**Background**

Mountain rescue and power-line crews carry supplies to sites that no vehicle reaches. A helicopter is dear and often not at hand. They need an octocopter, a multirotor drone with eight rotors, that travels in a van, lifts a slung load and is rigged by two people with hand keys.

**Goals**

- Lift 70 kg on a sling with a 10 mm shackle. The load point takes a downward pull of 1,330 N.
- Let the sling trail up to 30 degrees from vertical.
- Carry up to 10 kg of fixed equipment under the body, within the 70 kg.
- Fly five minutes out fully loaded and five back empty, with a fifth of the charge left.
- Stay level at full load with any one motor dead.
- Touch down at 1 m/s at full mass without lasting damage.
- Give the pilot a live view ahead and downward.
- Let the crew start and stop the rotors from outside their reach.
- Make it impossible to rig a rotor where its direction of turning is wrong.

**Constraints**

- 2,400 mm between opposite rotor axes, the class that the crews are licensed for.
- 88.8 V nominal, to suit their chargers; no more than 18.5 kW in loaded hover.
- At most 60 kg ready to fly, without payload.
- Taken apart, every piece stands square in a space of 1.1 by 1.1 by 1.1 m.
- At least 400 mm between the ground and the load fitting, so that a sling can be hooked on.
- IP56, outdoors, in rain, dust and damp.
- 30 craft a year. Build cost aim: 25,000 US dollars each, with tooling spread over three years.

---

**What 122 kg asks of eight rotors**

I set a mass budget of 46 kg, packs included. A first sum of the parts comes to about 52 kg, so I size for that: 122 kg with payload, 1,197 N, 150 N a rotor.

At 2,400 mm across, neighbouring rotor axes stand 2 × 1,200 × sin 22.5° = 918 mm apart. A 34 inch propeller (864 mm) leaves 54 mm between tips; a 36 inch one leaves 4 mm. For a given thrust, power falls as diameter grows, so 30 inch propellers would need about 21 kW. With 34 inch I estimate 6.2 N m at 3,200 rpm, or 2.1 kW at the shaft and 26 A at 88.8 V. Eight make 18.5 kW, right at the limit.

Four coaxial pairs would halve the number of arms. A one-piece propeller can't exceed 1.1 m, because it must pack. Four such discs have 3.8 m² against my 4.7 m², so they draw about the same power, and each motor needs 27% more torque. I stay with eight single rotors in one plane.

The motor case that counts is one motor dead. I estimate that four of the others then carry 1.41 times their share: 212 N and 8.8 N m. A direct-drive outrunner with a stator 94 mm across and 30 mm long gives 9 N m for good, at 22 kPa of shear in its air gap, and 12 N m for seconds. The peak of 285 N takes 11.8 N m. At these speeds a gearbox would only add mass and wear. Two 6902 bearings carry the shaft; the lift passes through the lower one into a shoulder of the motor base.

**Arms that come off, and can't go back wrong**

Folding arms lose. From a root at radius 406 mm, arm and pod reach 867 mm. Folded down from a height of 801 mm they strike the ground; folded sideways they reach 957 mm from the centre. So the arms plug in and pack separately, 951 mm long over their contacts.

Peak thrust bends the arm's root with 285 N × 0.79 m = 225 N m. A carbon tube tapering from 50 to 40 mm, with a 1.5 mm wall, sees 84 MPa there, before the local effect of its pin hole. Aluminium at 50 × 1.5 mm would be about 0.23 kg heavier per arm. I buy the tubes cut and drilled.

A 7075 spigot, bonded and pinned in the arm, slides 75 mm into a socket and is drawn home by a threaded collar. A guide pin sets the twist. A steel key in the socket's left or right wall stops an arm of the wrong hand 37 mm from home. Power and signal contacts mate inside, behind an O-ring.

**A stiff frame inside a shell that grows**

A load-bearing shell would save parts, but the cost aim rules out hand-laid carbon, and moist nylon grows by up to 0.8%. So the thrust goes into a hub of two 3 mm 7075 plates, 420 mm across. They are laser-cut, then reamed on the mill. Eight milled webs close the lanes between the packs into boxes.

At the hub an arm's moment is 285 N × 1.01 m = 288 N m. Over 50 mm between the plates' mid-planes that makes 5.8 kN, or 2.9 kN on each of two hollow dowels: about 104 MPa of shear.

The body is then a cover that carries little more than the packs, which stand on a plate on its floor. At 30 a year I rotomould body, lid and pods in PA6, whose moulds are cheap beside injection tools. The body's stubs move out by up to 3.1 mm as they swell, so each floats with 1 mm round its socket and seals by a rubber wiper. Pillars pass the floor and join hub to landing gear metal to metal.

**Landing gear, tray and sling**

Sprung legs would land more softly, but add mass, pivots and cost. I take rigid 25 mm tubes in milled clamps. The legs splay 21°, which sets the skids 810 mm apart. The skids are 7075 with a 2 mm wall and spring back from 385 N m (770 mm³ × 500 MPa). With the ground 164 mm outboard of a leg, that is 2.35 kN a leg. Level ties between opposite feet take the splay, 0.9 kN each.

The tray hangs between the legs. Its spine, also 25 × 2 mm in 7075, spans 435 mm. With all 1,330 N at its middle it sees 145 N m, or 188 MPa. A milled yoke spreads the pull over three clamps and six M4 screws; hung by its ends alone, it sees about 42 MPa at the shackle hole.

The ties cost me something. A sling that trails fore or aft touches one at 16°, so each tie wears a nylon sleeve, 450 mm long and bonded on. It needn't roll: the load fitting holds the sling's end, so the sling slides only sideways, along the tie. At 30° a steady 70 kg pushes with 195 N at mid-length: 81 MPa in the tube, and up to 174 MPa in the tie end's tongue if the foot grips it from the start. A pull of 1,330 N brings these to 156 and 337 MPa. The tube's 6061 yields at 240. A tongue 6.1 mm thick would see 456 MPa, so I make it 7.1 mm thick, in 7075, which yields at 500.

**Packs, leads and stopping**

Four 24S packs of 9 Ah stand in the hub's windows and give 3.2 kWh. Each plugs into a finger-proof socket on the power board, which fuses every arm at 100 A. Two 10 AWG wires and a signal lead run inside each arm to a speed controller, potted in a finned aluminium tray under the motor.

The enable line runs through an arming switch in the floor and the latching relay of a separate radio receiver. The crew closes and opens that relay from outside the rotors.

**Building and servicing it**

The landing gear is built first, in a jig. The shell goes on it, then pillars, lower plate with power board and webs, sockets through the stubs, and the upper plate. The dowels go in one by one. Arms are built complete on the bench. Each is plugged in before its propeller goes on; packs, straps and lid come last. Four latches free the lid, and two buckles free the packs. The gear unbolts from below.

**Check against the brief**

- 70 kg payload: met on paper; 2,280 N of peak thrust against 1,197 N. Propeller figures to be tested.
- 1,330 N: met in yoke (42 of 240 MPa), spine (188 of 500) and rungs (68 of 240). The 14 mm eye takes a 10 mm shackle. The tees hold the legs by friction, so they get a pull test.
- Sling at 30°: met on paper. A 1,330 N pull brings the tongue to 337 of 500 MPa (174 × 1,330 / 687) and the tie's tube to 156 of 240. The feet's forks, which grip the tongues, get a pull test. Beyond 16° the sling rubs on a tie's nylon sleeve, so crews should check both for wear.
- 10 kg of equipment: met for strength in flight; spread over the 170 × 476 mm tray plate, 98 N bends it to 76 of 240 MPa at the clamps' edges, even if only the 24 mm width of its three spine clamps resisted. The touchdown shock has to be worked out with the pads. It has no fixing holes of its own, so equipment is strapped on.
- Sortie: met on paper; 1.54 kWh out and 0.43 back, of 2.56 usable. Endurance is short all the same: 8 minutes of loaded hover, some 30 empty.
- One motor dead: not shown; 8.8 of 9 N m is a 2% margin on estimates. Torque at 212 N and the motor's steady heat have to be measured before it is flight-tested; if they are too high, the stator must grow.
- Touchdown at 1 m/s: missed on hard ground; to be drop-tested. I estimate 1.1 m/s where the skids can bend freely and the rotors still carry the weight, but the feet clear flat ground by only 2.5 mm. On hard ground they strike early, and the shock goes straight up the rigid legs. Four short rubber pads 164 mm outboard of the legs must replace the skids' foam sleeves and give 15 mm at 2 kN each, because the clamped legs hinder the skids' bending: that takes 60 of the 61 J at 1 m/s, and the skids take the rest. They must hold the feet 35 mm clear: 15 mm of give, 17 mm as the skids bend at 385 N m, and 3 mm by which the tees on the skids dip lower. Their rubber, their shape and a hold that keeps them from turning on the round skids have to be worked out. The model below doesn't have them yet, and they hold up its release.
- Pilot's view: met on paper. The camera keeps one angle a flight, set by hand beforehand from 2° to 47° below level. To take in straight down in hover, and still level when the nose dips 15° in forward flight, it needs an upright field of 105°. Its lens has 110°, and the crew sets it at 40°: it then sees from 15° above level to 95° below.
- Start and stop from outside: met while the radio link holds; the relay stays as it is if the link is lost. The stop receiver reports its link through the power board, and the flight controller is set to land and stop the motors itself when that link is lost.
- Wrong rotation: met. The keys stop a wrong arm. With one bolt pattern, a propeller of either hand would fit any motor, so bell, propeller and clamp have four screws on clockwise rotors and three on the others. A wrong propeller lines up with one screw at most, and can't be clamped. This means propellers drilled to order. On the bench, spigot, bell and motor leads must be of one hand, so each arm is checked and run there without its propeller.
- 2,400 mm and 88.8 V: met.
- 18.5 kW: not shown; 18.47 kW rests on my propeller estimate. Power at 150 N a rotor has to be measured on a thrust stand. If it is over, mass must come off, at about 0.23 kW a kilogram.
- 60 kg: met at about 52 kg, though 6 kg over my own budget.
- Packing: met; the centre unit is 850 × 858 × 954 mm, an arm 951 mm long.
- Two people with hand keys: met; collars turn by hand, their screws and the propellers' take hexagon keys, and without its 17.2 kg of packs the whole craft is about 35 kg.
- 400 mm under the load fitting: met, 452 mm.
- IP56: to be tested. The pods are open round the motors, so windings rely on varnish and controllers on potting. The motors' bearings are listed without seals; sealed ones must be ordered.
- Cost: not costed. Rotomoulded nylon, laser-cut plates, rigid sawn tube and catalogue arms serve it; propellers drilled to order cost more than catalogue ones. Release waits for quotes on all parts, with tooling spread over 90 craft.

The speed controllers need a load test before any flight. I allow for 15 W each in loaded hover, but the copper round the current shunt may run far hotter, so its section has to be worked out first.

design.py (build123d, millimetres) builds the pieces and their assembly, and ends with product, the parts list, where each made piece names the folder of its shop programs. Its other words: bodies: what moves as one, the first standing still; joins: how the copies of a body hold; joints: a tree, each at 0 in the pose drawn; after: joints that move first; holds_by: the pair that keeps a setting, or hand, or load; stops: copies that meet at the end of a range; followers: pushed along until they touch; cables: drawn only; order: each copy with the way it comes from, and how far; show: about six seconds of the product at work; comes_out: pulls right out; carries: the load of its use; yearly: how many are made in a year; spec: the ratings, loads, sizes and flows of such a product; drives: what moves each axis; tools: tool points with their payload; balances: it walks, flies, swims or balances. Part 1 of 4:

FILE: design.py
"""Heavy-lift octocopter: eight plug-in arms on a round body, over a braced landing gear with a payload tray."""
import functools
import math

from build123d import *


# Layout. The nose is +x; arm 1 is the first to its left, and the odd rotors turn clockwise.
ROTOR_R, ARM_Z, ARM_COUNT = 1200, 801, 8
ARM_ANGLES = [360 / ARM_COUNT * (k + 0.5) for k in range(ARM_COUNT)]
BLADE_ANGLES = [93, 93, 92, 92, 92, 93, 92, 88]  # each propeller against its arm
VOLTS, HOVER_AMPS, PEAK_AMPS = 88.8, 26, 75  # of one motor
TAP_DRILL = {3: 2.5, 4: 3.3, 5: 4.2}
PITCH = {3: 0.5, 4: 0.7, 5: 0.8, 6: 1.0, 12: 1.5}
CLEAR = {3: 3.4, 4: 4.5, 5: 5.5}
TAPPING_PILOT, TAPPING_HOLE = 2.3, 3.2  # for a 2.9 tapping screw
LEAD_IN = 0.5  # chamfer at the mouth of a tube's bore
# Every screw without a lock nut is set with threadlocker

# Both are drawn dry. In moist air they grow together by up to 0.8%, which moves each stub 3.1 mm out along its socket.
BODY_WALL, BODY_R, FOOT_R, FOOT_ROUND = 3, 279, 271, 22
FLOOR_Z, CREASE_Z, SEAM_Z, SEAM_R, CREASE_ROUND = 725, 846, 912, 229, 12
SHOULDER = 36  # slope of the shoulder and the lid's skirt, from upright
RIM_R, RIM_H, RIM_PLAY, HATCH_R = 221.5, 10, 1.5, 213  # the rim rises inside the lid's skirt and centres it
RIM_NOTCH_W, RIM_NOTCH_H = 24, 3.5  # at each latch, for the tails of the keeper's rivets
STUB_ROOT, STUB_END, STUB_ROOT_D, STUB_END_D, STUB_BLEND = 250, 388, 75, 57, 24
STUB_HOLE, STUB_END_WALL = 50, 1.4 * BODY_WALL
WIPER_D, WIPER_BORE, WIPER_T = 56, 47, 2  # a rubber ring on each stub's end, which slides on the socket's barrel
LID_TOP, LID_WALL, LID_ROUND, LID_GAP = 951, 2.75, 34, 2.9
GASKET_T, GASKET_R = 4, (221.6, 227)  # closed-cell foam, squeezed by 28%
LATCH_ANGLES = ARM_ANGLES[::2]
# A latch's places are along the shoulder from the seam, and off it. Shut, the bail pulls 1 mm under the lever's pivot, past centre.
LATCH_SCREWS, LEVER_PIVOT, BAIL_PIVOT, HOOK_AT = (-16, -32), (-10, 3.6), (-23, 3), (8.5, 2.02)
LATCH_T, LEVER_W, LEVER_H, LEVER_END, LEVER_SWING, BAIL_D, BAIL_W, BAIL_SWING = 1.2, 13, 7, -42, 60, 2, 17, 120
KEEPER_RIVETS, KEEPER_T, RIVET_D, RIVET_GRIP = [(-7, 15.5), (7, 15.5)], 1, 2.5, 4
WHIPS, WHIP_L = [(0, -200), (0, 200)], 155
LINK_X, LINK_Y, LINK_L = 190, 90, 45  # two short antennas for each receiver, one at each end of the floor
LINKS = [(way * LINK_X, y) for y in (0, LINK_Y) for way in (-1, 1)]
SEAL_T, SEAL_GAP = 1, 0.8  # sealing washers under the floor, free and squeezed
CAMERA_GLAND, MAST_GLAND, SWITCH_AT, VENT_AT, STATIC_AT = (100, -205), (-228, 30), (-100, -205), (-100, 205), (100, 205)  # in the floor
FITTING_THREAD_L, NIPPLE_D, NIPPLE_L, NIPPLE_X = 10, 3, 6, -10  # a hose joins the static port's nipple to the flight controller's

HUB_R, HUB_T, SOCKET_FLAT, HUB_BOLTS = 210, 3, 23.5, (181, 200)
# They are loose, and go in one by one once both plates are on. Each ends short of the upper face, so its bolt clamps the plates.
HUB_HOLE, DOWEL_D, DOWEL_SHORT, DOWEL_LEAD_IN, SOCKET_SLEEVE_D = 5.3, 8, 0.5, 0.3, 10
NUT_BAR, HUB_WASHER_D, HUB_WASHER_T = (32, 12, 8), 15, 2  # a heavy washer, DIN 7349, bridges each dowel's hole
LOWER_Z, UPPER_Z = ARM_Z - SOCKET_FLAT - HUB_T, ARM_Z + SOCKET_FLAT
PACK_W, PACK_H, LANE, WINDOW_W = 102, 200, 46, 103  # each pack has a hard case, which slides in the plates' windows
PACK_LEAD_IN, PACK_HANDLE = 5, (116, 16, 2)
PACK_AT = (LANE + PACK_W) / 2
# Two webs close each lane between the windows to a box, and keep fingers from the power board.
# So braced, the hub buckles at four times the rotors' peak thrust, and bears roll and pitch with about 65 kN m/rad.
WEB_X, WEB_T, WEB_BOSS, WEB_SCREWS, WEB_SCREW_IN = (24, 185), 1.6, (9, 8, 10), (30, 72, 144, 179), 5
WEB_FACE = PACK_AT - WINDOW_W / 2
WEB_WAY_X, WEB_WAY, WEB_GROMMET_WALL = 139, (27, 14), 1.5  # for an arm's three leads
PACK_FLOOR, PACK_FLOOR_T, PACK_PAD_T, PACK_EYE = (320, 294), 2, 2, 64
PILLAR_Z = FLOOR_Z + BODY_WALL + PACK_FLOOR_T
PACK_Z = PILLAR_Z + PACK_PAD_T
PILLAR_D, PILLAR_FOOT_D, PILLAR_HOLE, PILLAR_TAP = 12, 9.9, 10, 12  # a pillar's foot passes the floor and bears on the leg socket
STRAP_W, STRAP_T, STRAP_Y, STRAP_SCREW_X, STRAP_WASHER_T, BUCKLE = 25, 1, 85, 134, 0.8, (56, 32, 9)
INLET_R, INLET_POLES, INLET_SCREWS, INLET = 160, 14, 32, (16, 30)  # anti-spark socket of each pack, on the power board and clear of the packs
INLET_H, INLET_EAR_T, INLET_WELLS, INLET_WELL_L, INLET_PIN_D, INLET_GRIP, INLET_PLAY = 42, 4, (10.4, 11.4), 18, 7, 40, 1.5
POWER_SPAN, POWER_W, POWER_T, POWER_SCREW_R, POWER_LIFT = 366, 40, 2, 68, 10
FEEDS = {"plus": (103, 13.5), "minus": (80, 5.5), "signal": (66, 13)}  # an arm's terminals and plug, along and across its lane of the power board
TERMINAL_D, TERMINAL_H, TERMINAL_HOLE, LUG_T, LUG_L, LUG_D = 9, 8, 5.6, 1, 16, 5.6
POWER_PORTS = {"controller": (0, -14), "switch": (-11, 12), "stop": (11, 12)}
BOARD_SCREW_HOLE, WIRE_HOLE, PHASE_HOLE = 3.2, 4.4, 3.75
POWER_Z = LOWER_Z + HUB_T + POWER_LIFT
DECK_SPAN, DECK_W, DECK_T, DECK_POST_R, DECK_LIFT = 156, 40, 2, 70, 50
DECK_Z = UPPER_Z + HUB_T + DECK_LIFT
DECK_WAY_R, DECK_WAY_D = 48, 14  # cable ways through deck and upper plate
CONTROLLER, DAMPERS, DAMPER_H = (58, 38, 17), (44, 24), 5
RADIO, RADIO_HOLES, RADIO_R = (36, 56, 17), (28, 48), 108

# Arm coupling: a keyed spigot in a socket, drawn home by a collar on M58 x 1.5
SOCKET_START, MOUTH_R, SOCKET_D, SOCKET_BORE, SEAT_D, SEAT_L, FLAT_L = 168, 406, 48, 42, 43, 87.5, 46
COUPLING_D, COUPLING_PITCH = 58, 1.5
SOCKET_L, THREAD_L = MOUTH_R - SOCKET_START, 12
PLUG_L, SPIGOT_BORE, FLANGE_D, FLANGE_T, BOND_L = 75, 36, 55.5, 4, 60
O_RING_AT, O_RING_ROOT, O_RING_GROOVE = -8, 40.4, 2
PIN_R, PIN_D, PIN_HEAD, PIN_HEAD_H, PIN_L = 372, 5, 7, 1, 4  # the guide pin's head lies under the shell, clear of it
PIN_HOLE, PIN_HOLE_R, PIN_PLUG_D, PIN_PLUG_H, PIN_PLUG_GRIP = 11, 371, 13, 1, 0.5  # the hole that it is put through, and the white plug that closes this
KEYWAY_W, KEYWAY_FLOOR = PIN_D + 0.1, 19.7
KEYWAY_END = PIN_R - MOUTH_R + 2
# A steel key stands in the socket's left or right wall, and a second keyway, too narrow for the guide pin, lies on that side of the spigot.
# An arm of the wrong hand butts on the key 37 mm from home: 23 mm before its collar starts, and 28 before its contacts meet.
HAND_KEY_AT, HAND_KEY_D, HAND_KEYWAY_W, HAND_TURNS = -40, 4, 4.4, (-90, 90)
HAND_KEYWAY_END = HAND_KEY_AT + 2
COLLAR_D, COLLAR_BACK, COLLAR_FRONT, COLLAR_LIP, COLLAR_RELIEF = 66, -14, 8, 51, 3.15
CONTACTS = {"plus": (0, -9), "minus": (0, 9), "signal": (10, 0)}
WIRES = {"plus": (5.5, "red"), "minus": (5.5, "black"), "signal": (3, "white")}
CONNECTOR_L, PLUG_SEAT_D, INDEX_DEPTH, INDEX_SCREW_L = 12, 37, 2.4, 5  # a set screw clocks each connector
RECEPTACLE_AT, PLUG_AT = CONNECTOR_L / 2 - SEAT_L, CONNECTOR_L / 2 - PLUG_L  # their middles, from the socket's mouth

# Arm: a roll-wrapped, tapered carbon tube, 84 MPa at its root at peak. It is bonded and pinned at both ends, which keeps the rotor upright.
ARM_ROOT_D, ARM_TIP_D, ARM_WALL, ARM_START, ARM_END = 50, 40, 1.5, MOUTH_R + FLANGE_T, ROTOR_R - 23.5
ARM_PIN_R, ARM_PIN_D, ARM_PIN_L, ARM_PIN_HOLE, ARM_PIN_TOP = 452, 4, 6, 4.03, 25.1
BUNG_D, BUNG_T, BUNG_SQUEEZE = 40.4, 3, 0.5  # keeps the pod's rain out of the arm, whose end clamps its rim on the mount's shoulder
BUNG_WAYS = {"plus": (-6, -3), "minus": (6, -3), "signal": (-4, 6)}
ARM_L = ARM_END - ARM_START
ARM_TAPER = (ARM_ROOT_D - ARM_TIP_D) / ARM_L

POD_R, POD_TOP, POD_FLOOR, POD_WALL = 73, 35, -47, 2
POD_UPPER_ARC, POD_LOWER_ARC, POD_FOOT_ROUND, POD_LIP_ROUND = 58, 75, 18, 3.5
POD_MOUTH, POD_HATCH = 115, 91
NECK_D, NECK_END, NECK_BLEND, NECK_BORE, NECK_SCREW = 44, -100, 12, 41.2, -92
# Motor mount, cover and speed controller
MOTOR_Z, MOUNT_T, MOUNT_D, MOUNT_EYE = 24, 4, 100, 22
BOSS_X, BOSS_W, BOSS_FLOOR, BOSS_BORE, BOSS_WAY, BOSS_PIN = (-50, -19), 48, -24, 40.5, 34, -36
BOSS_SEAT = ARM_END - ROTOR_R + BUNG_T - BUNG_SQUEEZE
RIB_END, RIB_T, RIB_H, MOUNT_CORNER = 20, 3, 10, 9.5
POST_R, POST_COUNT, POST_L = 40, 3, 45
WINDOW_ANGLES = (30, 60, 90)
# The cover is a finned tray, in which the speed controller is potted; its heights count from the pod's underside.
# The fins' channels open into the pod, which drains and breathes through them. Their 315 cm2 shed the 15 W of loaded hover at 20 K or less.
COVER_D, COVER_WALL, COVER_LIP_D, COVER_LIP_T, COVER_BASE, COVER_FLOOR = 90, 1.5, 95, 2, 9, 11
COVER_TOP = MOTOR_Z - MOUNT_T - POST_L - POD_FLOOR
CHANNEL_W, CHANNEL_PITCH, CHANNEL_COUNT, LOBE_D, LOBE_ROUND = 4, 5.25, 15, 8, 2.5
COVER_SINK_D, COVER_SINK_RUN = 8, 18  # the fins stop short at each screw
COVER_BOSS_D, COVER_BOSS_TOP, SINK, SINK_Y = 6, 14, (42, 28), 7
PAD_T, PAD_SQUEEZE = 1, 0.25
SINK_TOP = COVER_BOSS_TOP - PAD_T + PAD_SQUEEZE
ESC_D, ESC_T, ESC_TURN, ESC_NOTCH_D = 86, 1.6, -90, 9
ESC_SCREWS = [(way * channel * CHANNEL_PITCH, y) for way in (-1, 1) for channel, y in ((4, 29.5), (5, -12.5))]  # round the heat pad
ESC_PADS, ESC_PHASES = {"plus": (31.7, 21), "minus": (-31.7, 21), "signal": (26.6, -24.4)}, [(12, 32), (0, 30.5), (-12, 32)]
BULLET_D, BULLET_L = 7, 20
CAN_D, CANS = 10, [(way * x, y) for way in (-1, 1) for x, y in ((26.5, 9), (26.5, -2), (36, 3.5), (35.7, -7.9))]
TRANSISTOR, BRIDGE_PITCH, BRIDGE_Y = (10.2, 12, 2.3), 14, (0, 14.2)
CHOKE_AT, CHOKE = (-24, -21.8), (6.2, 6.2, 4.5)
CHIP_H, CHIP_FIELDS = 2.8, [((-1.5, -23), (51, 32)), ((-29.5, 18), (20, 15)), ((25.5, 15.5), (10, 4))]  # where the small parts lie
ESC_TOP = COVER_BOSS_TOP + ESC_T

# Motor: a 36-slot, 42-pole outrunner, from the mount's face up
# At 62 rpm/V it gives 0.154 N m/A: 9 N m for good (22 kPa of shear in the air gap), and 12 N m for seconds.
# The shaft screw carries the lift only; the propeller's torque goes through three or four bolts.
# The spacer between the inner rings is faced to the measured length of the base's shoulder, so that the bearings run free.
MOTOR_D, CAP_FROM, CAP_TOP, HUB_TOP, MOTOR_HUB_D = 106, 28, 40, 46, 32
BASE_D, BASE_H, BASE_BOLTS, BASE_TAP = 56, 34, 40, 10
WELL_R, WELL_D, WELL_DEPTH, WELL_SPREAD = 19.5, 7, 30, 15  # lighten the base, two between each pair of screws
COOLING_R, COOLING_D = 39, 12
SHAFT_D, BEARING_D, BEARING_W, BEARING_Z = 15, 28, 7, (2, 27)  # ISO 15 size 6902
BEARING_SEAT, BELL_BORE = BEARING_D - 0.02, SHAFT_D - 0.03  # press fits
STATOR_D, STATOR_BORE, STACK, STACK_Z, SLOTS, POLES, AIR_GAP = 94, 50, 30, 4, 36, 42, 0.5
COIL_END = 2.5
RING_D, RING_BORE, RING_Z = 104, 100, (STACK_Z, BASE_H)
BELL_T, BELL_HUB_Z, BELL_NOSE_D = 2, 35.5, 18
VENT_COUNT, VENT_Z, VENT_H, VENT_CUT_D, VENT_DEPTH = 12, 34.5, 2.5, 32, 5
SHAFT_HEAD_D, SHAFT_HEAD_H, PILOT_D, SHAFT_END, SHAFT_TAP = 17.5, 2, 10, 2.3, 12
RETAINER_D, RETAINER_T = 19, 2
PROP_BOLTS, PROP_T, CLAMP_D, CLAMP_T, CLAMP_EYE, CLAMP_RIM = 24, 8, 40, 3, (15, 4), (36, 1.5)
PROP_SCREWS = [4, 3] * (ARM_COUNT // 2)  # of each rotor; a propeller of the wrong hand lines up with one at most

# Propeller, 34 x 11.5 in: balanced, of carbon laminate, with a solid hub that is drilled to order
# It lifts 149 N at 3200 rpm and 6.2 N m (hover with 70 kg), and 285 N at 4400 rpm and 11.8 N m.
# Rows: radius, leading edge y and z, trailing edge y and z, thickness, and how much of the hub's slab shape is left.
BLADE = [(9, 15.5, 0, -15.5, 0, 6, 1), (26, 15.5, 0, -15.5, 0, 6, 1),
         (43, 16, 0.6, -16.5, -0.8, 6, 0.85), (60, 18, 2.5, -21.5, -4.3, 6, 0.5), (80, 20.5, 4.5, -32, -12, 5.6, 0.15),
         (100, 23, 5.5, -43, -18.5, 5.4, 0), (125, 25, 6, -52, -21.5, 5.2, 0), (150, 26, 6, -55, -21, 5, 0),
         (200, 25.5, 4.8, -51, -15, 4.6, 0), (250, 23.5, 3.2, -44.5, -10, 4.2, 0), (300, 22, 1.8, -36, -7, 3.8, 0),
         (350, 20, 0.5, -27, -4.5, 3.2, 0), (385, 18, 0, -20.5, -3.5, 2.8, 0), (410, 15, -0.2, -16, -2.7, 2.4, 0),
         (424, 10, -0.5, -13, -2.3, 2.1, 0), (432, 2, -1.1, -11, -2, 1.8, 0)]
BLADE_EDGE, PROP_HUB_D, PROP_DRAFT = 1.2, 38, 2
CAMBER = 0.04  # of the chord
CHORD_STATIONS = (0, 0.022, 0.07, 0.14, 0.23, 0.34, 0.46, 0.58, 0.7, 0.81, 0.9, 0.965, 1)
HUB_LAND_D, HUB_RIM_T = 29, 2.8

TUBE_D, TUBE_WALL, LEG_WALL, BEAM_WALL = 25, 1, 1.5, 2  # skids and spine are 7075, and spring back from 385 N m
TUBE_BORE, CLAMP_BORE = TUBE_D + 0.2, TUBE_D + 0.1  # where no slit closes it, and where one does
SKID_L, SKID_Y, SLEEVE_D, SLEEVE_L, SLEEVE_X = 850, 405, 40, 195, 290
SKID_Z, SLEEVE_WALL = SLEEVE_D / 2, (SLEEVE_D - TUBE_D) / 2 + 0.4
LEG_X, SPLAY, LEG_FROM, LEG_L = 126, 21, 16, 730
LEG_TOP = (FLOOR_Z - SKID_Z) / math.cos(math.radians(SPLAY))  # along the leg, from the skid's axis
FOOT_W, FITTING_W, FITTING_ROUND, FOOT_L, FOOT_D, FOOT_BACK = 30, 32, 12, 88, 29.5, 17
FIN_W, FIN_OUT, FIN_ROUND, FIN_SLOT, FIN_SLOT_FROM = 20, 28, 7.5, 7.2, 22
FIN_SCREW_Y, PINCH_SCREWS, TIE_PIN = 21, (32, 50), 72
TONGUE_L, TONGUE_END, TONGUE_H, TIE_PLUG_L, TIE_SHOULDER = 18, 5, 12, 25, 3
TONGUE_T, TIE_PIN_HOLE = FIN_SLOT - 0.1, 4.2
TIE_SLEEVE_D, TIE_SLEEVE_L = 30, 450  # where a trailing sling rubs
SEAT_BLOCK, SEAT_T, LEG_SOCKET_L, LEG_SOCKET_D, LEG_BOLTS = (56, 34), 19, 42, 30, 42  # under the body
SEAT_ROUND, SEAT_GRIP, SEAT_SINK_D, LEG_SEAT = 5, 10, 10, LEG_FROM + LEG_L - LEG_TOP  # bolted from below, so the gear comes off whole
TEE_BLOCK, TEE_L, TEE_D, TEE_SLIT, TEE_SCREW, TEE_SCREWS, TEE_SINK = 24, 52, 30, 1.5, 18, 16, 4
TRAY_Z, TRAY, TRAY_T = 508, (170, 476), 2
HALF_W, HALF_H, HALF_T, HALF_GAP, HALF_SCREWS = 40, 18, 8, 0.3, 32
RUNG_CLAMP_X, SPINE_CLAMPS = 68, (-135, 0, 135)
# The load eye, for a 10 mm shackle, is a yoke under the tray that hangs on all six M4 screws of the spine's three clamps
EYE_H, EYE_END_H, EYE_T, EYE_D, EYE_DROP, EYE_PAD_W, EYE_PAD_T = 36, 12, 10, 14, 20, 14, 6
SPARE_SKID, SPARE_RUNG = (-52, 80), (-42, 8)  # open tees for an accessory strut: x, and angle above level


def leg_y(z):
    """How far a leg's axis stands from the middle at that height."""
    return SKID_Y - (z - SKID_Z) * math.tan(math.radians(SPLAY))


RUNG_Y = leg_y(TRAY_Z)
RUNG_L, SPINE_L = 2 * (LEG_X - TEE_BLOCK), 2 * (RUNG_Y - TEE_BLOCK)
TIE_Y = SKID_Y - TIE_PIN * math.sin(math.radians(SPLAY)) - FIN_SCREW_Y * math.cos(math.radians(SPLAY))
TIE_Z = SKID_Z + TIE_PIN * math.cos(math.radians(SPLAY)) - FIN_SCREW_Y * math.sin(math.radians(SPLAY))
TIE_L = 2 * (TIE_Y - TONGUE_L - TIE_SHOULDER)
LEG_BOLT_SPOTS = [(i * LEG_X + j * LEG_BOLTS / 2, k * leg_y(FLOOR_Z)) for i in (-1, 1) for j in (-1, 1) for k in (-1, 1)]
CLAMP_SPOTS = [*[(x, y, 90) for y in (-RUNG_Y, RUNG_Y) for x in (-RUNG_CLAMP_X, RUNG_CLAMP_X)], *[(0, y, 0) for y in SPINE_CLAMPS]]

# Camera on the near right leg, and the satellite mast on the fourth stub
BRACKET_Z, BRACKET, BRACKET_ARM, BRACKET_ROUND = 577, (36, 48, 34), (65, 30), 7.5
BRACKET_RIB, BRACKET_RIB_H = 3, 1.5  # a rib stands proud at each end of the block round the leg
TILT_AT, TILT_SLOT_R, TILT_RANGE = (32, -11), 28, 45  # the pivot, from the bracket's middle
CHEEK_T, CHEEK_SPACERS, WASHER_T = 2, [(49, 13), (51, -20), (14, -39)], 0.5
CHEEK_SLOT_AT, CHEEK_SLOT, CHEEK_SLOT_RISE = (22, -51), (16, 3), 14
CHEEK = [(-6, 5, 3), (55, 22, 6), (59, -34, 10), (44, -61, 10), (9, -63, 10), (1, -34, 10)]
CAMERA_R, CAMERA_DIP, CAMERA_W, CAMERA_SCREWS = 53, 47, 28, 18
MAST_ARM, MAST_R, MAST_D, MAST_L, MAST_FOOT_W, MAST_FOOT_H, MAST_SEAT = 3, 357, 6, 95, 14, 52, 36
MAST_BAND_T, MAST_BOND, MAST_SCREW_ANGLES = 2, 0.15, (-60, -35, 35, 60)
MAST_HEAD_D, MAST_HEAD_H, MAST_HEAD_SEAT, PUCK_D, PUCK_H = 22, 18, 12, 54, 16

# Turned outlines, as rows of (diameter, place along the axis, chamfer): outside, then bore.
SOCKET = ([(SOCKET_D, 0, 0.4), (SOCKET_D, SOCKET_L - THREAD_L), (COUPLING_D, SOCKET_L - THREAD_L, 1), (COUPLING_D, SOCKET_L, 1)],
          [(SOCKET_BORE, 0, 0.8), (SOCKET_BORE, SOCKET_L - SEAT_L), (SEAT_D, SOCKET_L - SEAT_L), (SEAT_D, SOCKET_L, 1)])
SLEEVE_ENDS, DOWEL_ENDS = (-SOCKET_FLAT, SOCKET_FLAT), (-SOCKET_FLAT - HUB_T, SOCKET_FLAT + HUB_T - DOWEL_SHORT)
SOCKET_SLEEVE = ([(SOCKET_SLEEVE_D - 0.03, z, 0.2) for z in SLEEVE_ENDS], [(DOWEL_D, z, DOWEL_LEAD_IN) for z in SLEEVE_ENDS])
DOWEL = ([(DOWEL_D - 0.03, z, DOWEL_LEAD_IN) for z in DOWEL_ENDS], [(HUB_HOLE, z) for z in DOWEL_ENDS])
PILLAR = ([(PILLAR_FOOT_D, FLOOR_Z - PILLAR_Z, 0.5), (PILLAR_FOOT_D, 0), (PILLAR_D, 0), (PILLAR_D, LOWER_Z - PILLAR_Z, 0.4)], [])
BOND_D, TIE_PLUG_D = ARM_ROOT_D - 2 * ARM_WALL - 0.2, TUBE_D - 2 * TUBE_WALL - 0.4
SPIGOT = ([(SEAT_D - 0.1, -PLUG_L, 0.8), (SEAT_D - 0.1, 0), (FLANGE_D, 0, 0.3), (FLANGE_D, FLANGE_T, 0.3), (BOND_D, FLANGE_T), (BOND_D - BOND_L * ARM_TAPER, FLANGE_T + BOND_L, 0.6)],
          [(PLUG_SEAT_D, -PLUG_L, 0.4), (PLUG_SEAT_D, CONNECTOR_L - PLUG_L), (SPIGOT_BORE, CONNECTOR_L - PLUG_L), (SPIGOT_BORE, 12), (SOCKET_BORE, 18), (SOCKET_BORE, FLANGE_T + BOND_L, 0.4)])
COLLAR = ([(COLLAR_D, COLLAR_BACK, 0.8), (COLLAR_D, COLLAR_FRONT, 0.8)],
          [(COUPLING_D, COLLAR_BACK, 0.4), (COUPLING_D, FLANGE_T), (COLLAR_LIP, FLANGE_T), (COLLAR_LIP, COLLAR_FRONT - 1.5), (COUPLING_D, COLLAR_FRONT - 1.5), (COUPLING_D, COLLAR_FRONT, 0.4)])
GUIDE_PIN = ([(PIN_D - 0.04, -PIN_L, 0.3), (PIN_D - 0.04, 0), (PIN_HEAD, 0), (PIN_HEAD, PIN_HEAD_H, 0.3)], [])
BASE = ([(BASE_D, 0, 0.4), (BASE_D, STACK_Z, 0.4), (STATOR_BORE - 0.06, STACK_Z), (STATOR_BORE - 0.06, BASE_H, 0.6)],
        [(BEARING_SEAT, 0, 0.4), (BEARING_SEAT, BEARING_Z[0] + BEARING_W), (25, BEARING_Z[0] + BEARING_W), (25, BEARING_Z[1]), (BEARING_SEAT, BEARING_Z[1]), (BEARING_SEAT, BASE_H, 0.4)])
BELL = ([(MOTOR_D, CAP_FROM, 0.2), (MOTOR_D, CAP_TOP, 1.2), (MOTOR_HUB_D, CAP_TOP), (MOTOR_HUB_D, HUB_TOP, 0.4)],
        [(RING_D, CAP_FROM, 0.2), (RING_D, BASE_H), (BELL_BORE, BASE_H), (BELL_BORE, HUB_TOP - SHAFT_HEAD_H, 0.3), (SHAFT_HEAD_D + 0.3, HUB_TOP - SHAFT_HEAD_H), (SHAFT_HEAD_D + 0.3, HUB_TOP)])
FLUX_RING = ([(RING_D - 0.06, RING_Z[0], 0.4), (RING_D - 0.06, RING_Z[1], 0.4)], [(RING_BORE, RING_Z[0], 0.3), (RING_BORE, RING_Z[1], 0.3)])
SHAFT = ([(SHAFT_D, SHAFT_END, 0.5), (SHAFT_D, HUB_TOP - SHAFT_HEAD_H), (SHAFT_HEAD_D, HUB_TOP - SHAFT_HEAD_H, 0.3),
          (SHAFT_HEAD_D, HUB_TOP - 0.2), (PILOT_D - 0.15, HUB_TOP - 0.2), (PILOT_D - 0.15, HUB_TOP + PROP_T + CLAMP_T + 1, 0.8)], [])
SPACER = ([(BELL_NOSE_D, BEARING_Z[0] + BEARING_W, 0.2), (BELL_NOSE_D, BEARING_Z[1], 0.2)], [(SHAFT_D + 0.2, BEARING_Z[0] + BEARING_W, 0.3), (SHAFT_D + 0.2, BEARING_Z[1], 0.3)])
RETAINER = ([(RETAINER_D, 0, 0.3), (RETAINER_D, RETAINER_T, 0.3)], [(CLEAR[5], 0), (CLEAR[5], RETAINER_T)])
CLAMP_TOP = CLAMP_T + CLAMP_RIM[1]
CLAMP = ([(CLAMP_D, 0, 0.3), (CLAMP_D, CLAMP_TOP, 0.6)], [(PILOT_D, 0), (PILOT_D, CLAMP_T), (CLAMP_RIM[0], CLAMP_T), (CLAMP_RIM[0], CLAMP_TOP, 0.4)])
TIE_END = ([(TUBE_D, -TONGUE_END, 0.5), (TUBE_D, TONGUE_L + TIE_SHOULDER), (TIE_PLUG_D, TONGUE_L + TIE_SHOULDER), (TIE_PLUG_D, TONGUE_L + TIE_SHOULDER + TIE_PLUG_L, 0.8)], [])
TIE_END_BORE = 18
MAST_HEAD = ([(9, 0, 0.4), (9, MAST_HEAD_H - 9), (MAST_HEAD_D, MAST_HEAD_H - 2), (MAST_HEAD_D, MAST_HEAD_H, 0.3)], [])

UP, DOWN = (Align.CENTER, Align.CENTER, Align.MIN), (Align.CENTER, Align.CENTER, Align.MAX)
CUT = Mode.SUBTRACT
ALONG_X, ALONG_Y, FLIP = Rot(0, 90, 0), Rot(-90, 0, 0), Rot(180, 0, 0)


def polar(radius, angle):
    return radius * math.cos(math.radians(angle)), radius * math.sin(math.radians(angle))


def ring_of(radius, count, start=0):
    return [polar(radius, start + 360 * k / count) for k in range(count)]


def corners(width, depth):
    return [(i * width / 2, j * depth / 2) for i in (-1, 1) for j in (-1, 1)]


def outline(rows, plane=Plane.XY):
    """A polygon through rows of (a, b, corner radius)."""
    with BuildSketch(plane) as sketch:
        Polygon(*[row[:2] for row in rows], align=None)
        for a, b, radius in (row for row in rows if any(row[2:])):
            fillet(sketch.vertices().sort_by_distance((a, b, 0))[0], radius)
    return sketch.sketch


def half_section(piece):
    """Outside and bore of a turned outline as points of (radius, place), with the chamfers cut."""
    outside, bore = piece
    bore = bore or [(0, outside[0][1]), (0, outside[-1][1])]
    loop = [(row[0] / 2, *row[1:]) for row in outside + bore[::-1]]
    sides = [], []
    for k, (r, z, *size) in enumerate(loop):
        here = Vector(r, z)
        beside = [Vector(*loop[(k + way) % len(loop)][:2]) for way in (-1, 1)]
        points = [here + (p - here).normalized() * size[0] for p in beside] if size else [here]
        sides[k >= len(outside)].extend((p.X, p.Y) for p in points)
    return sides[0], sides[1][::-1]


def turned(piece, axis=Axis.Z):
    """The half section of a turned outline, as a sketch to revolve about that axis."""
    outside, bore = half_section(piece)
    return outline([p if axis == Axis.Z else p[::-1] for p in outside + bore[::-1]], Plane.XZ)


def cross(span, width, radius):
    with BuildSketch() as sketch:
        Rectangle(span, width)
        Rectangle(width, span)
        fillet(sketch.vertices().filter_by(lambda v: max(abs(v.X), abs(v.Y)) > width), radius)
        fillet(sketch.vertices().filter_by(lambda v: max(abs(v.X), abs(v.Y)) < width), 2)
    return sketch.sketch


def on_shoulder(angle):
    """A latch's frame on the seam: x round the body, y up the shoulder, z off it."""
    return Rot(0, 0, angle) * Pos(SEAM_R, 0, SEAM_Z) * Rot(0, 0, 90) * Rot(90 - SHOULDER, 0, 0)


def shoulder_r(z, wall=0):
    return SEAM_R - (z - SEAM_Z) * math.tan(math.radians(SHOULDER)) - wall / math.cos(math.radians(SHOULDER))


def lead_in(d, mouths):
    """Cones that chamfer a bore of that diameter at its mouths, whose z points out."""
    return [mouth * Solid.make_cone(d / 2, d / 2 + LEAD_IN, LEAD_IN, Plane.XY.offset(-LEAD_IN)) for mouth in mouths]


def stub_r(radius):
    return (STUB_END_D + (STUB_ROOT_D - STUB_END_D) * (STUB_END - radius) / (STUB_END - STUB_ROOT)) / 2


ARMS = [Rot(0, 0, angle) * Pos(0, 0, ARM_Z) for angle in ARM_ANGLES]
STUB_SLOPE = math.degrees(math.atan(stub_r(0) - stub_r(1)))
MAST = ARMS[MAST_ARM] * Pos(MAST_R, 0, 0)
MAST_SCREWS = [Rot(angle, 0, 0) * Pos(0, 0, stub_r(MAST_R) + MAST_BOND + MAST_BAND_T) * Rot(0, STUB_SLOPE, 0) for angle in MAST_SCREW_ANGLES]
FLOOR_FITTINGS, ANTENNAS = [CAMERA_GLAND, MAST_GLAND, SWITCH_AT, VENT_AT, STATIC_AT], WHIPS + LINKS
FLOOR_HOLES = [*[(p, PILLAR_HOLE) for p in LEG_BOLT_SPOTS], *[(p, 6.5) for p in ANTENNAS], *[(p, 12.5) for p in FLOOR_FITTINGS]]
HUB_BOLT_SPOTS = [polar(r, angle) for angle in ARM_ANGLES for r in HUB_BOLTS]
LANES = [Rot(0, 0, 90 * k) for k in range(4)]
WEB_SCREW_SPOTS = [tuple((lane * Pos(x, side * (WEB_FACE - WEB_SCREW_IN))).position)[:2] for lane in LANES for side in (1, -1) for x in WEB_SCREWS]
STRAP_SCREW_SPOTS = corners(2 * STRAP_SCREW_X, 2 * STRAP_Y)
NUT_BAR_R = sum(HUB_BOLTS) / 2
NUT_BAR_SPOTS = [(r - NUT_BAR_R, 0) for r in HUB_BOLTS]
POWER_SCREWS = ring_of(POWER_SCREW_R, 4)
INLET_SCREW_SPOTS = [p for way in (-1, 1) for p in ring_of(INLET_R + way * INLET_SCREWS / 2, 4)]
POWER_POSTS = POWER_SCREWS + INLET_SCREW_SPOTS
RADIO_SCREW_SPOTS = [(x, y + way * RADIO_R) for way in (-1, 1) for x, y in corners(*RADIO_HOLES)]
TRAY_SCREW_SPOTS = [(x + dx, y + dy) for x, y, angle in CLAMP_SPOTS for dx, dy in ring_of(HALF_SCREWS / 2, 2, angle)]
RUNG_SCREW_SPOTS = [(x, y) for x, y in TRAY_SCREW_SPOTS if abs(x) > HALF_W]
YOKE_BOLT_SPOTS = [(x, y) for x, y in TRAY_SCREW_SPOTS if abs(x) < HALF_W < abs(y)]  # the middle clamp's screws are tapped into the yoke, clear of the shackle
TERMINAL_SPOTS = [(FEEDS[pole][0], side * FEEDS[pole][1]) for side in (1, -1) for pole in ("plus", "minus")]
CAMERA_SCREW_SPOTS = [polar(CAMERA_R + way * CAMERA_SCREWS / 2, -CAMERA_DIP) for way in (-1, 1)]


# ---------------------------------------------------------------- body and lid

@functools.cache
def body_form(wall):
    """The closed moulding: its outside, or with a wall its inside."""
    step = wall * math.tan(math.radians(45 - SHOULDER / 2))
    drop, inset, top = wall * math.tan(math.radians(SHOULDER / 2)), LID_WALL + RIM_PLAY, SEAM_Z + RIM_H - wall
    crease_z, knee_z = CREASE_Z - drop, SEAM_Z + (shoulder_r(SEAM_Z, inset) - RIM_R + 0.2) / math.tan(math.radians(SHOULDER)) - drop
    with BuildPart() as form:
        revolve(outline([(0, FLOOR_Z + wall), (FOOT_R - wall, FLOOR_Z + wall, FOOT_ROUND - wall), (BODY_R - wall, ARM_Z, 300 - wall),
                         (shoulder_r(crease_z, wall), crease_z, CREASE_ROUND - wall), (SEAM_R - step, SEAM_Z - wall), (RIM_R - wall, SEAM_Z - wall, wall),
                         (shoulder_r(knee_z, inset + wall), knee_z), (shoulder_r(top, inset + wall), top), (0, top)], Plane.XZ), axis=Axis.Z)
        end = STUB_END - STUB_END_WALL * wall / BODY_WALL
        with Locations(*[arm * Pos(STUB_ROOT, 0, 0) * ALONG_X for arm in ARMS]):
            Cone(stub_r(STUB_ROOT) - wall, stub_r(end) - wall, end - STUB_ROOT, align=UP)
        fillet(form.edges().filter_by(GeomType.BSPLINE), STUB_BLEND + wall)
    return form.part


def make_body():
    with BuildPart() as body:
        add(body_form(0))
        add(body_form(BODY_WALL), mode=CUT)
        with Locations((0, 0, CREASE_Z)):
            Cylinder(HATCH_R, 100, align=UP, mode=CUT)
        with Locations(*[Rot(0, 0, angle) * Pos(HATCH_R, 0, SEAM_Z + RIM_H) for angle in LATCH_ANGLES]):
            Box(2 * (RIM_R - HATCH_R), RIM_NOTCH_W, 2 * RIM_NOTCH_H, mode=CUT)
        with Locations(*[arm * Pos(STUB_END, 0, 0) * ALONG_X for arm in ARMS]):
            Cylinder(STUB_HOLE / 2, 12, mode=CUT)
        with Locations(*[arm * Pos(PIN_HOLE_R, 0, stub_r(PIN_HOLE_R)) for arm in ARMS]):
            Cylinder(PIN_HOLE / 2, 14, mode=CUT)
        with Locations(*[on_shoulder(angle) * Pos(0, y, 0) for angle in LATCH_ANGLES for y in LATCH_SCREWS]):
            Cylinder(CLEAR[3] / 2, 10, mode=CUT)
        with Locations(*[MAST * frame for frame in MAST_SCREWS]):
            Cylinder(TAPPING_PILOT / 2, 10, align=DOWN, mode=CUT)
        for d in sorted({d for _, d in FLOOR_HOLES}):
            with Locations(*[(*p, FLOOR_Z) for p, size in FLOOR_HOLES if size == d]):
                Cylinder(d / 2, 10, mode=CUT)
    return body.part


def lid_form(wall, foot, heel=0):
    """The lid's outside, or with a wall its inside, from that height up; heel rounds its foot."""
    top = LID_TOP - wall
    with BuildPart() as form:
        revolve(outline([(0, foot), (shoulder_r(foot, wall), foot, heel), (shoulder_r(top, wall), top, LID_ROUND - wall), (0, top)], Plane.XZ), axis=Axis.Z)
    return form.part


def make_lid():
    with BuildPart() as lid:
        add(lid_form(0, SEAM_Z + LID_GAP))
        add(lid_form(LID_WALL, SEAM_Z), mode=CUT)
        with Locations(*[on_shoulder(angle) * Pos(*p) for angle in LATCH_ANGLES for p in KEEPER_RIVETS]):
            Cylinder((RIVET_D + 0.2) / 2, 10, mode=CUT)
    return lid.part


def make_lid_gasket():
    with BuildPart() as gasket:
        with BuildSketch():
            Circle(GASKET_R[1])
            Circle(GASKET_R[0], mode=CUT)
        extrude(amount=GASKET_T)
    return gasket.part


def make_stub_seal():
    return tube(WIPER_D, (WIPER_D - WIPER_BORE) / 2, WIPER_T)


def make_pin_seal():
    """A blind grommet, whose head lies on the stub's cone; the origin is on the arm's axis."""
    half, skin = PIN_PLUG_D / 2, stub_r(PIN_HOLE_R)
    with BuildPart() as plug:
        with Locations(ALONG_X):
            Cone(stub_r(PIN_HOLE_R - half) + PIN_PLUG_H, stub_r(PIN_HOLE_R + half) + PIN_PLUG_H, PIN_PLUG_D)
            Cone(stub_r(PIN_HOLE_R - half), stub_r(PIN_HOLE_R + half), PIN_PLUG_D, mode=CUT)
        Cylinder(half - 0.01, 2 * skin, align=UP, mode=Mode.INTERSECT)
        with Locations((0, 0, skin - BODY_WALL)):
            Cylinder(PIN_HOLE / 2 + PIN_PLUG_GRIP, BODY_WALL + PIN_PLUG_H / 10, align=UP)
    return plug.part


def make_latch():
    """Base of the draw latch, fixed from inside, with the lever's pivot."""
    with BuildPart() as latch:
        with BuildSketch():
            with Locations((0, -25)):
                SlotOverall(40, 19, rotation=90)
        extrude(amount=LATCH_T)
        with Locations(*[(0, y) for y in LATCH_SCREWS]):
            Box(7, 6, 5, align=UP)
            Cylinder(1.5, 5, align=UP, mode=CUT)
        with Locations((0, LEVER_PIVOT[0])):
            Box(LEVER_W - 2 * LATCH_T - 0.2, 4, LEVER_PIVOT[1], align=UP)
        with Locations(Pos(0, *LEVER_PIVOT) * ALONG_X):
            Cylinder(2, LEVER_W - 2 * LATCH_T - 0.2)
            Cylinder(BAIL_D / 2, LEVER_W)
    return latch.part


def make_latch_lever():
    """A channel that lies over the base, open at its nose."""
    (y, z), half = LEVER_PIVOT, LEVER_W / 2
    with BuildPart() as lever:
        with BuildSketch(Plane.YZ):
            Polygon((y, z - 2.2), (y, z + 2.2), (y - 5, LEVER_H), (LEVER_END, LEVER_H), (LEVER_END, LATCH_T), (y - 5, LATCH_T), align=None)
            with Locations(LEVER_PIVOT):
                Circle(2.2)
            with Locations(LEVER_PIVOT, BAIL_PIVOT):
                Circle(BAIL_D / 2 + 0.05, mode=CUT)
        extrude(amount=half, both=True)
        fillet(lever.edges().filter_by(Axis.Z).group_by(Axis.Y)[0], 5)
        with Locations((0, y - 5)):
            Box(LEVER_W - 2 * LATCH_T, 2 * (y - 5 - LEVER_END), LEVER_H - LATCH_T, align=UP, mode=CUT)
        with Locations((0, y)):
            Box(LEVER_W - 2 * LATCH_T, 11, LEVER_H, align=UP, mode=CUT)
    return lever.part


def make_latch_bail():
    reach, half = math.dist(HOOK_AT, BAIL_PIVOT), BAIL_W / 2
    with BuildPart() as bail:
        with BuildLine() as wire:
            FilletPolyline((-half, 0), (half, 0), (half, reach), (-half, reach), radius=1.8, close=True)
        with BuildSketch(Plane(origin=wire.wire() @ 0, z_dir=wire.wire() % 0)):
            Circle(BAIL_D / 2)
        sweep(path=wire.wire())
    return bail.part


def make_latch_keeper():
    """Its hook curls over the bail."""
    root, roof, tip = HOOK_AT[0] - BAIL_D / 2 - 0.03, KEEPER_T + BAIL_D + 0.3, HOOK_AT[0] + 1.5
    with BuildPart() as keeper:
        with BuildSketch():
            with Locations((0, KEEPER_RIVETS[0][1])):
                SlotOverall(24, 10)
            with Locations((0, 8)):
                RectangleRounded(10, 8, 1)
            with Locations(*KEEPER_RIVETS):
                Circle((RIVET_D + 0.2) / 2, mode=CUT)
        extrude(amount=KEEPER_T)
        extrude(outline([(root - 2, 0), (root, 0), (root, roof), (tip, roof), (tip, roof + 1.3), (root - 2, roof + 1.3, 2)], Plane.YZ), amount=4.5, both=True)
    return keeper.part


# ---------------------------------------------------------------- hub frame and electrics

def hub_plate_outline(upper):
    """Four windows guide the packs; the upper plate also passes the packs' sockets and two cable ways."""
    with BuildSketch() as plate:
        Circle(HUB_R)
        with GridLocations(2 * PACK_AT, 2 * PACK_AT, 2, 2):
            RectangleRounded(WINDOW_W, WINDOW_W, 5, mode=CUT)
        if upper:
            with PolarLocations(INLET_R, 4):
                RectangleRounded(*(side + 2 * INLET_PLAY for side in INLET), 4.5, mode=CUT)
            with PolarLocations(DECK_WAY_R, 2, 90):
                Circle(DECK_WAY_D / 2, mode=CUT)
    return plate.sketch


LOWER_HOLES, LOWER_TAPS = {CLEAR[4]: WEB_SCREW_SPOTS, CLEAR[5]: LEG_BOLT_SPOTS}, {3: POWER_POSTS}
UPPER_HOLES, UPPER_TAPS = {CLEAR[4]: WEB_SCREW_SPOTS}, {3: ring_of(DECK_POST_R, 4) + RADIO_SCREW_SPOTS, 4: STRAP_SCREW_SPOTS}


def hub_plate(upper, holes):
    with BuildPart() as plate:
        extrude(hub_plate_outline(upper), amount=HUB_T)
        with Locations(*[(*spot, HUB_T) for spot in HUB_BOLT_SPOTS]):
            CounterSinkHole(DOWEL_D / 2, DOWEL_D / 2 + DOWEL_LEAD_IN, counter_sink_angle=90)
        for d, spots in holes.items():
            with Locations(*spots):
                Hole(d / 2)
    return plate.part


def make_lower_hub_plate():
    return hub_plate(False, LOWER_HOLES | LOWER_TAPS)


def make_upper_hub_plate():
    return hub_plate(True, UPPER_HOLES | UPPER_TAPS)


def web_layers():
    """Plan of a web, of its bosses and of its cable way."""
    with BuildSketch() as wall:
        with Locations((sum(WEB_X) / 2, 0)):
            Rectangle(WEB_X[1] - WEB_X[0], 2 * SOCKET_FLAT)
    with BuildSketch() as bosses:
        with Locations(*[(x, way * (SOCKET_FLAT - WEB_BOSS[1] / 2)) for x in WEB_SCREWS for way in (-1, 1)]):
            Rectangle(*WEB_BOSS[:2])
        fillet(bosses.vertices().filter_by(lambda v: abs(v.Y) < SOCKET_FLAT - 1), 2)
    with BuildSketch() as way:
        with Locations((WEB_WAY_X, 0)):
            SlotOverall(*WEB_WAY)
    return wall.sketch, bosses.sketch, way.sketch


WEB_TAPS = [Pos(x, way * SOCKET_FLAT, WEB_SCREW_IN) * Rot(-90 * way, 0, 0) for x in WEB_SCREWS for way in (-1, 1)]


def make_hub_web():
    """As high as the sockets' flats, with its flat back on z = 0; turned over, it fits the lane's other side."""
    wall, bosses, way = web_layers()
    with BuildPart() as web:
        extrude(wall, amount=WEB_T)
        extrude(bosses, amount=WEB_BOSS[2])
        extrude(way, amount=WEB_T, mode=CUT)
        with Locations(*WEB_TAPS):
            Cylinder(2, WEB_BOSS[1], align=DOWN, mode=CUT)
    return web.part

def make_web_grommet():
    """Its bore is too narrow for a finger."""
    lip = WEB_GROMMET_WALL
    with BuildPart() as grommet:
        with BuildSketch(Plane.XY.offset(-lip), Plane.XY.offset(WEB_T)):
            SlotOverall(*(side + 2 * lip for side in WEB_WAY))
        extrude(amount=lip)
        with BuildSketch():
            SlotOverall(*WEB_WAY)
        extrude(amount=WEB_T)
        with BuildSketch():
            SlotOverall(*(side - 2 * lip for side in WEB_WAY))
        extrude(amount=WEB_T + lip, both=True, mode=CUT)
    return grommet.part


def make_nut_bar():
    with BuildPart() as bar:
        with BuildSketch():
            RectangleRounded(*NUT_BAR[:2], 3)
            with Locations(*NUT_BAR_SPOTS):
                Circle(2.5, mode=CUT)
        extrude(amount=NUT_BAR[2])
    return bar.part


def make_pack_floor():
    with BuildPart() as floor:
        with BuildSketch():
            RectangleRounded(*PACK_FLOOR, 20)
            with GridLocations(2 * PACK_AT, 2 * PACK_AT, 2, 2):
                Circle(PACK_EYE / 2, mode=CUT)
            with PolarLocations(85, 4):
                SlotOverall(90, 26, mode=CUT)
            with Locations(*LEG_BOLT_SPOTS):
                Circle(PILLAR_HOLE / 2 + 0.15, mode=CUT)
        extrude(amount=PACK_FLOOR_T)
    return floor.part


def make_pack_pad():
    with BuildPart() as pad:
        with BuildSketch():
            RectangleRounded(PACK_W - 2 * PACK_LEAD_IN, PACK_W - 2 * PACK_LEAD_IN, 5)
            Circle(PACK_EYE / 2, mode=CUT)
        extrude(amount=PACK_PAD_T)
    return pad.part


def make_grommet(sheet):
    """It sits in a cable way, in a sheet that lies on z = 0."""
    hole, lip = DECK_WAY_D / 2, DECK_WAY_D / 2 + 2
    with BuildPart() as grommet:
        revolve(outline([(4.5, -1.5), (lip, -1.5, 1), (lip, 0), (hole, 0), (hole, sheet), (lip, sheet), (lip, sheet + 1.5, 1), (4.5, sheet + 1.5)], Plane.XZ), axis=Axis.Z)
    return grommet.part


def make_deck():
    with BuildPart() as deck:
        with BuildSketch():
            add(cross(DECK_SPAN, DECK_W, 8))
            with PolarLocations(DECK_POST_R, 4):
                Circle(CLEAR[3] / 2, mode=CUT)
            with PolarLocations(DECK_WAY_R, 2, 90):
                Circle(DECK_WAY_D / 2, mode=CUT)
        extrude(amount=DECK_T)
    return deck.part


def make_power_board():
    with BuildPart() as board:
        with BuildSketch():
            add(cross(POWER_SPAN, POWER_W, 4))
            with Locations(*POWER_POSTS):
                Circle(BOARD_SCREW_HOLE / 2, mode=CUT)
            with PolarLocations(INLET_R, 4):
                with GridLocations(0, INLET_POLES, 1, 2):
                    Circle(WIRE_HOLE / 2, mode=CUT)
            with PolarLocations(0, 4):
                with Locations(*TERMINAL_SPOTS):
                    Circle(TERMINAL_HOLE / 2, mode=CUT)
        extrude(amount=POWER_T)
    return board.part


def make_feed_terminal():
    """A tapped bush, soldered into the power board."""
    with BuildPart() as terminal:
        Cylinder(TERMINAL_D / 2, TERMINAL_H, align=UP)
        Cylinder(TERMINAL_HOLE / 2 - 0.05, POWER_T, align=DOWN)
        with Locations((0, 0, TERMINAL_H)):
            Hole(2, TERMINAL_H)
    return terminal.part


def make_feed_lug():
    with BuildPart() as lug:
        with BuildSketch():
            Circle(TERMINAL_D / 2)
            Rectangle(LUG_L / 2 + 1, 4, align=(Align.MIN, Align.CENTER))
            Circle(CLEAR[4] / 2, mode=CUT)
        extrude(amount=LUG_T)
        with Locations(Pos(LUG_L, 0, LUG_D / 2 + 0.1) * ALONG_X):
            Cylinder(LUG_D / 2, LUG_L / 2 + 1, align=DOWN)
    return lug.part


def tube(d, wall, length):
    with BuildPart() as piece:
        with BuildSketch():
            Circle(d / 2)
            Circle(d / 2 - wall, mode=CUT)
        extrude(amount=length)
    return piece.part


def case(size, radius):
    with BuildPart() as piece:
        Box(*size, align=UP)
        fillet(piece.edges().filter_by(Axis.Z), radius)
        chamfer(piece.faces().sort_by(Axis.Z)[-1].edges(), 1)
    return piece.part


def make_pillar():
    """Tapped blind at both ends, so that no water climbs it."""
    with BuildPart() as pillar:
        revolve(turned(PILLAR), axis=Axis.Z)
        with Locations(Pos(0, 0, LOWER_Z - PILLAR_Z), Pos(0, 0, FLOOR_Z - PILLAR_Z) * FLIP):
            Cylinder(2.5, PILLAR_TAP, align=DOWN, mode=CUT)
            Cylinder(TAP_DRILL[5] / 2, PILLAR_TAP + 2.5, align=DOWN, mode=CUT)
    return pillar.part


def make_pack():
    """Its chamfered foot finds the plates' windows. A strap handle lies flat across its top, and draws up when it is pulled."""
    with BuildPart() as pack:
        add(case((PACK_W, PACK_W, PACK_H), 6))
        chamfer(pack.faces().sort_by(Axis.Z)[0].edges(), PACK_LEAD_IN)
        with BuildSketch(Plane.XY.offset(PACK_H)):
            SlotOverall(*PACK_HANDLE[:2], rotation=-45)
        extrude(amount=PACK_HANDLE[2])
    return pack.part


STRAP_RISE = PACK_Z + PACK_H + PACK_HANDLE[2] - UPPER_Z - HUB_T


def make_pack_strap():
    """It stays on the upper plate by a screw through its eyelet, and runs up a pack, over its handle and to the buckle."""
    side, foot, end = PACK_AT + PACK_W / 2, STRAP_SCREW_X + STRAP_W / 2, BUCKLE[0] / 2
    with BuildPart() as strap:
        extrude(outline([(foot, 0), (side, 0), (side, STRAP_RISE), (end, STRAP_RISE), (end, STRAP_RISE + STRAP_T), (side + STRAP_T, STRAP_RISE + STRAP_T, STRAP_T),
                         (side + STRAP_T, STRAP_T), (foot, STRAP_T)], Plane.XZ), amount=STRAP_W / 2, both=True)
        with Locations((STRAP_SCREW_X, 0, STRAP_T)):
            Hole(CLEAR[4] / 2, STRAP_T)
    return strap.part


def make_strap_buckle():
    """Pinched at its sides, it parts, and both straps fold back off the packs; its two halves are drawn shut"""
    with BuildPart() as buckle:
        add(case(BUCKLE, 4))
        with GridLocations(0, BUCKLE[1] + 12, 1, 2):
            Hole(10)
        with GridLocations(BUCKLE[0] - 10, 0, 2, 1):
            Box(3, STRAP_W + 1, 2 * BUCKLE[2], mode=CUT)
    return buckle.part


INLET_CONTACTS = [((0, way * INLET_POLES / 2), well) for way, well in zip((-1, 1), INLET_WELLS)]


def make_pack_socket():
    """Each pin lies deep in a well that is too narrow for a finger; the wells differ, which keys the plug."""
    with BuildPart() as socket:
        with BuildSketch():
            SlotOverall(INLET_SCREWS + 10, 10)
            with GridLocations(INLET_SCREWS, 0, 2, 1):
                Circle(CLEAR[3] / 2, mode=CUT)
        extrude(amount=INLET_EAR_T)
        add(case((*INLET, INLET_H), 3))
        for spot, well in INLET_CONTACTS:
            with Locations((*spot, INLET_H - INLET_WELL_L)):
                Cylinder(well / 2, INLET_WELL_L, align=UP, mode=CUT)
                Cylinder(INLET_PIN_D / 2, INLET_WELL_L - 4, align=UP)
            with Locations(spot):
                Cylinder(WIRE_HOLE / 2 - 0.05, POWER_T + 1, align=DOWN)
    return socket.part


def make_pack_plug():
    """The pack's live contacts are sleeves, sunk in two insulating tubes."""
    with BuildPart() as plug:
        add(case((*INLET, INLET_GRIP), 3))
        for spot, well in INLET_CONTACTS:
            with Locations(spot):
                Cylinder(well / 2 - 0.15, INLET_WELL_L - 1, align=DOWN)
                Cylinder(INLET_PIN_D / 2, INLET_WELL_L - 1, align=DOWN, mode=CUT)
    return plug.part


def make_radio():
    with BuildPart() as radio:
        add(case(RADIO, 3))
        with Locations(*corners(*RADIO_HOLES)):
            Hole(CLEAR[3] / 2)
    return radio.part


def make_flight_controller():
    with BuildPart() as unit:
        add(case(CONTROLLER, 3))
        with Locations(*[(x, y, CONTROLLER[2]) for x, y in corners(36, 28)]):
            Box(12, 4.5, 6, mode=CUT)  # keyed sockets
        with Locations(Pos(NIPPLE_X, CONTROLLER[1] / 2, CONTROLLER[2] / 2) * ALONG_Y):
            Cylinder(NIPPLE_D / 2, NIPPLE_L, align=UP)  # leads to the barometers' sealed chamber
    return unit.part


def make_damper():
    with BuildPart() as damper:
        Cylinder(5, DAMPER_H, align=UP)
    return damper.part


def floor_fitting(thread, rows):
    """What is screwed through the floor from below: its thread points up, and its body hangs under z = 0."""
    with BuildPart() as piece:
        revolve(outline([(0, FITTING_THREAD_L), (thread / 2, FITTING_THREAD_L), (thread / 2, 0), *rows], Plane.XZ), axis=Axis.Z)
    return piece.part


def make_whip_antenna():
    return floor_fitting(6, [(6.5, 0), (6.5, -22), (5, -30), (4.5, -WHIP_L, 4), (0, -WHIP_L)])


def make_link_antenna():
    return floor_fitting(6, [(6.5, 0), (6.5, -10), (5, -14), (4.5, -LINK_L, 4), (0, -LINK_L)])


def make_static_port():
    """A sintered disc in its face keeps out rain and gusts."""
    with BuildPart() as port:
        add(floor_fitting(12, [(8.5, 0), (8.5, -4, 1), (5, -4), (5, -3.5), (0, -3.5)]))
        with Locations((0, 0, FITTING_THREAD_L)):
            Cylinder(NIPPLE_D / 2, NIPPLE_L, align=UP)
    return port.part


def make_arming_switch():
    return floor_fitting(12, [(8.5, 0), (8.5, -3), (4.5, -3), (4.5, -6, 1), (0, -6)])


def make_vent():
    return floor_fitting(12, [(8.5, 0), (8.5, -6, 2), (0, -6)])


def make_gland():
    with BuildPart() as gland:
        revolve(outline([(2.5, -8), (6, -8), (6, 5.5), (8.35, 5.5), (8.35, 17), (6, 22), (2.5, 22)], Plane.XZ), axis=Axis.Z)
        with BuildSketch():
            RegularPolygon(7.5, 6, major_radius=False)
            Circle(2.5, mode=CUT)
        extrude(amount=3.5)
    return gland.part


# ---------------------------------------------------------------- coupling and arm

def make_arm_socket():
    with BuildPart() as socket:
        revolve(turned(SOCKET, Axis.X), axis=Axis.X)
        with Locations(*[(FLAT_L / 2, 0, way * (SOCKET_FLAT + 1)) for way in (-1, 1)]):
            Box(FLAT_L, SOCKET_D, 2, mode=CUT)
        with Locations(*[(r - SOCKET_START, 0) for r in HUB_BOLTS]):
            Hole(SOCKET_SLEEVE_D / 2)
        with Locations((PIN_R - SOCKET_START, 0)):
            Cylinder(PIN_D / 2, SOCKET_D, align=UP, mode=CUT)
        with Locations((SOCKET_L + RECEPTACLE_AT, 0)):
            Cylinder(1.5, SOCKET_D, align=DOWN, mode=CUT)
        with Locations(Pos(SOCKET_L + HAND_KEY_AT, 0, 0) * ALONG_Y):
            Hole(HAND_KEY_D / 2)
    return socket.part


def make_socket_sleeve():
    """Bonded flush in the socket, it seats a dowel, and keeps the hub bolt from crushing the socket."""
    with BuildPart() as sleeve:
        revolve(turned(SOCKET_SLEEVE), axis=Axis.Z)
    return sleeve.part


def make_hub_dowel():
    with BuildPart() as dowel:
        revolve(turned(DOWEL), axis=Axis.Z)
    return dowel.part


def make_arm_spigot():
    """For a clockwise rotor."""
    with BuildPart() as spigot:
        revolve(turned(SPIGOT, Axis.X), axis=Axis.X)
        with BuildSketch(Plane.YZ.offset(O_RING_AT)):
            Circle(SEAT_D)
            Circle(O_RING_ROOT / 2, mode=CUT)
        extrude(amount=O_RING_GROOVE / 2, both=True, mode=CUT)
        with BuildSketch(Plane.XY.offset(KEYWAY_FLOOR)):
            SlotCenterPoint((-PLUG_L, 0), (KEYWAY_END, 0), KEYWAY_W)
        with BuildSketch(Plane(Rot(HAND_TURNS[0], 0, 0)).offset(KEYWAY_FLOOR)):
            SlotCenterPoint((-PLUG_L, 0), (HAND_KEYWAY_END, 0), HAND_KEYWAY_W)
        extrude(amount=5, mode=CUT)
        for x, d in ((PLUG_AT, 3), (ARM_PIN_R - MOUTH_R, ARM_PIN_HOLE)):
            with Locations((x, 0)):
                Cylinder(d / 2, SEAT_D, align=DOWN, mode=CUT)
    return spigot.part


def make_arm_spigot_ccw():
    with BuildPart() as spigot:
        mirror(make_arm_spigot(), about=Plane.XZ)
    return spigot.part


def make_arm_collar():
    with BuildPart() as collar:
        revolve(turned(COLLAR, Axis.X), axis=Axis.X)
        with BuildSketch(Plane.YZ.offset(FLANGE_T)):
            Circle(COUPLING_D / 2 + 0.2)
        extrude(amount=-COLLAR_RELIEF, mode=CUT)
        with Locations((FLANGE_T / 2, 0)):
            Cylinder(1.5, COLLAR_D, align=DOWN, mode=CUT)  # locking screw
    return collar.part


def make_guide_pin():
    with BuildPart() as pin:
        revolve(turned(GUIDE_PIN), axis=Axis.Z)
    return pin.part
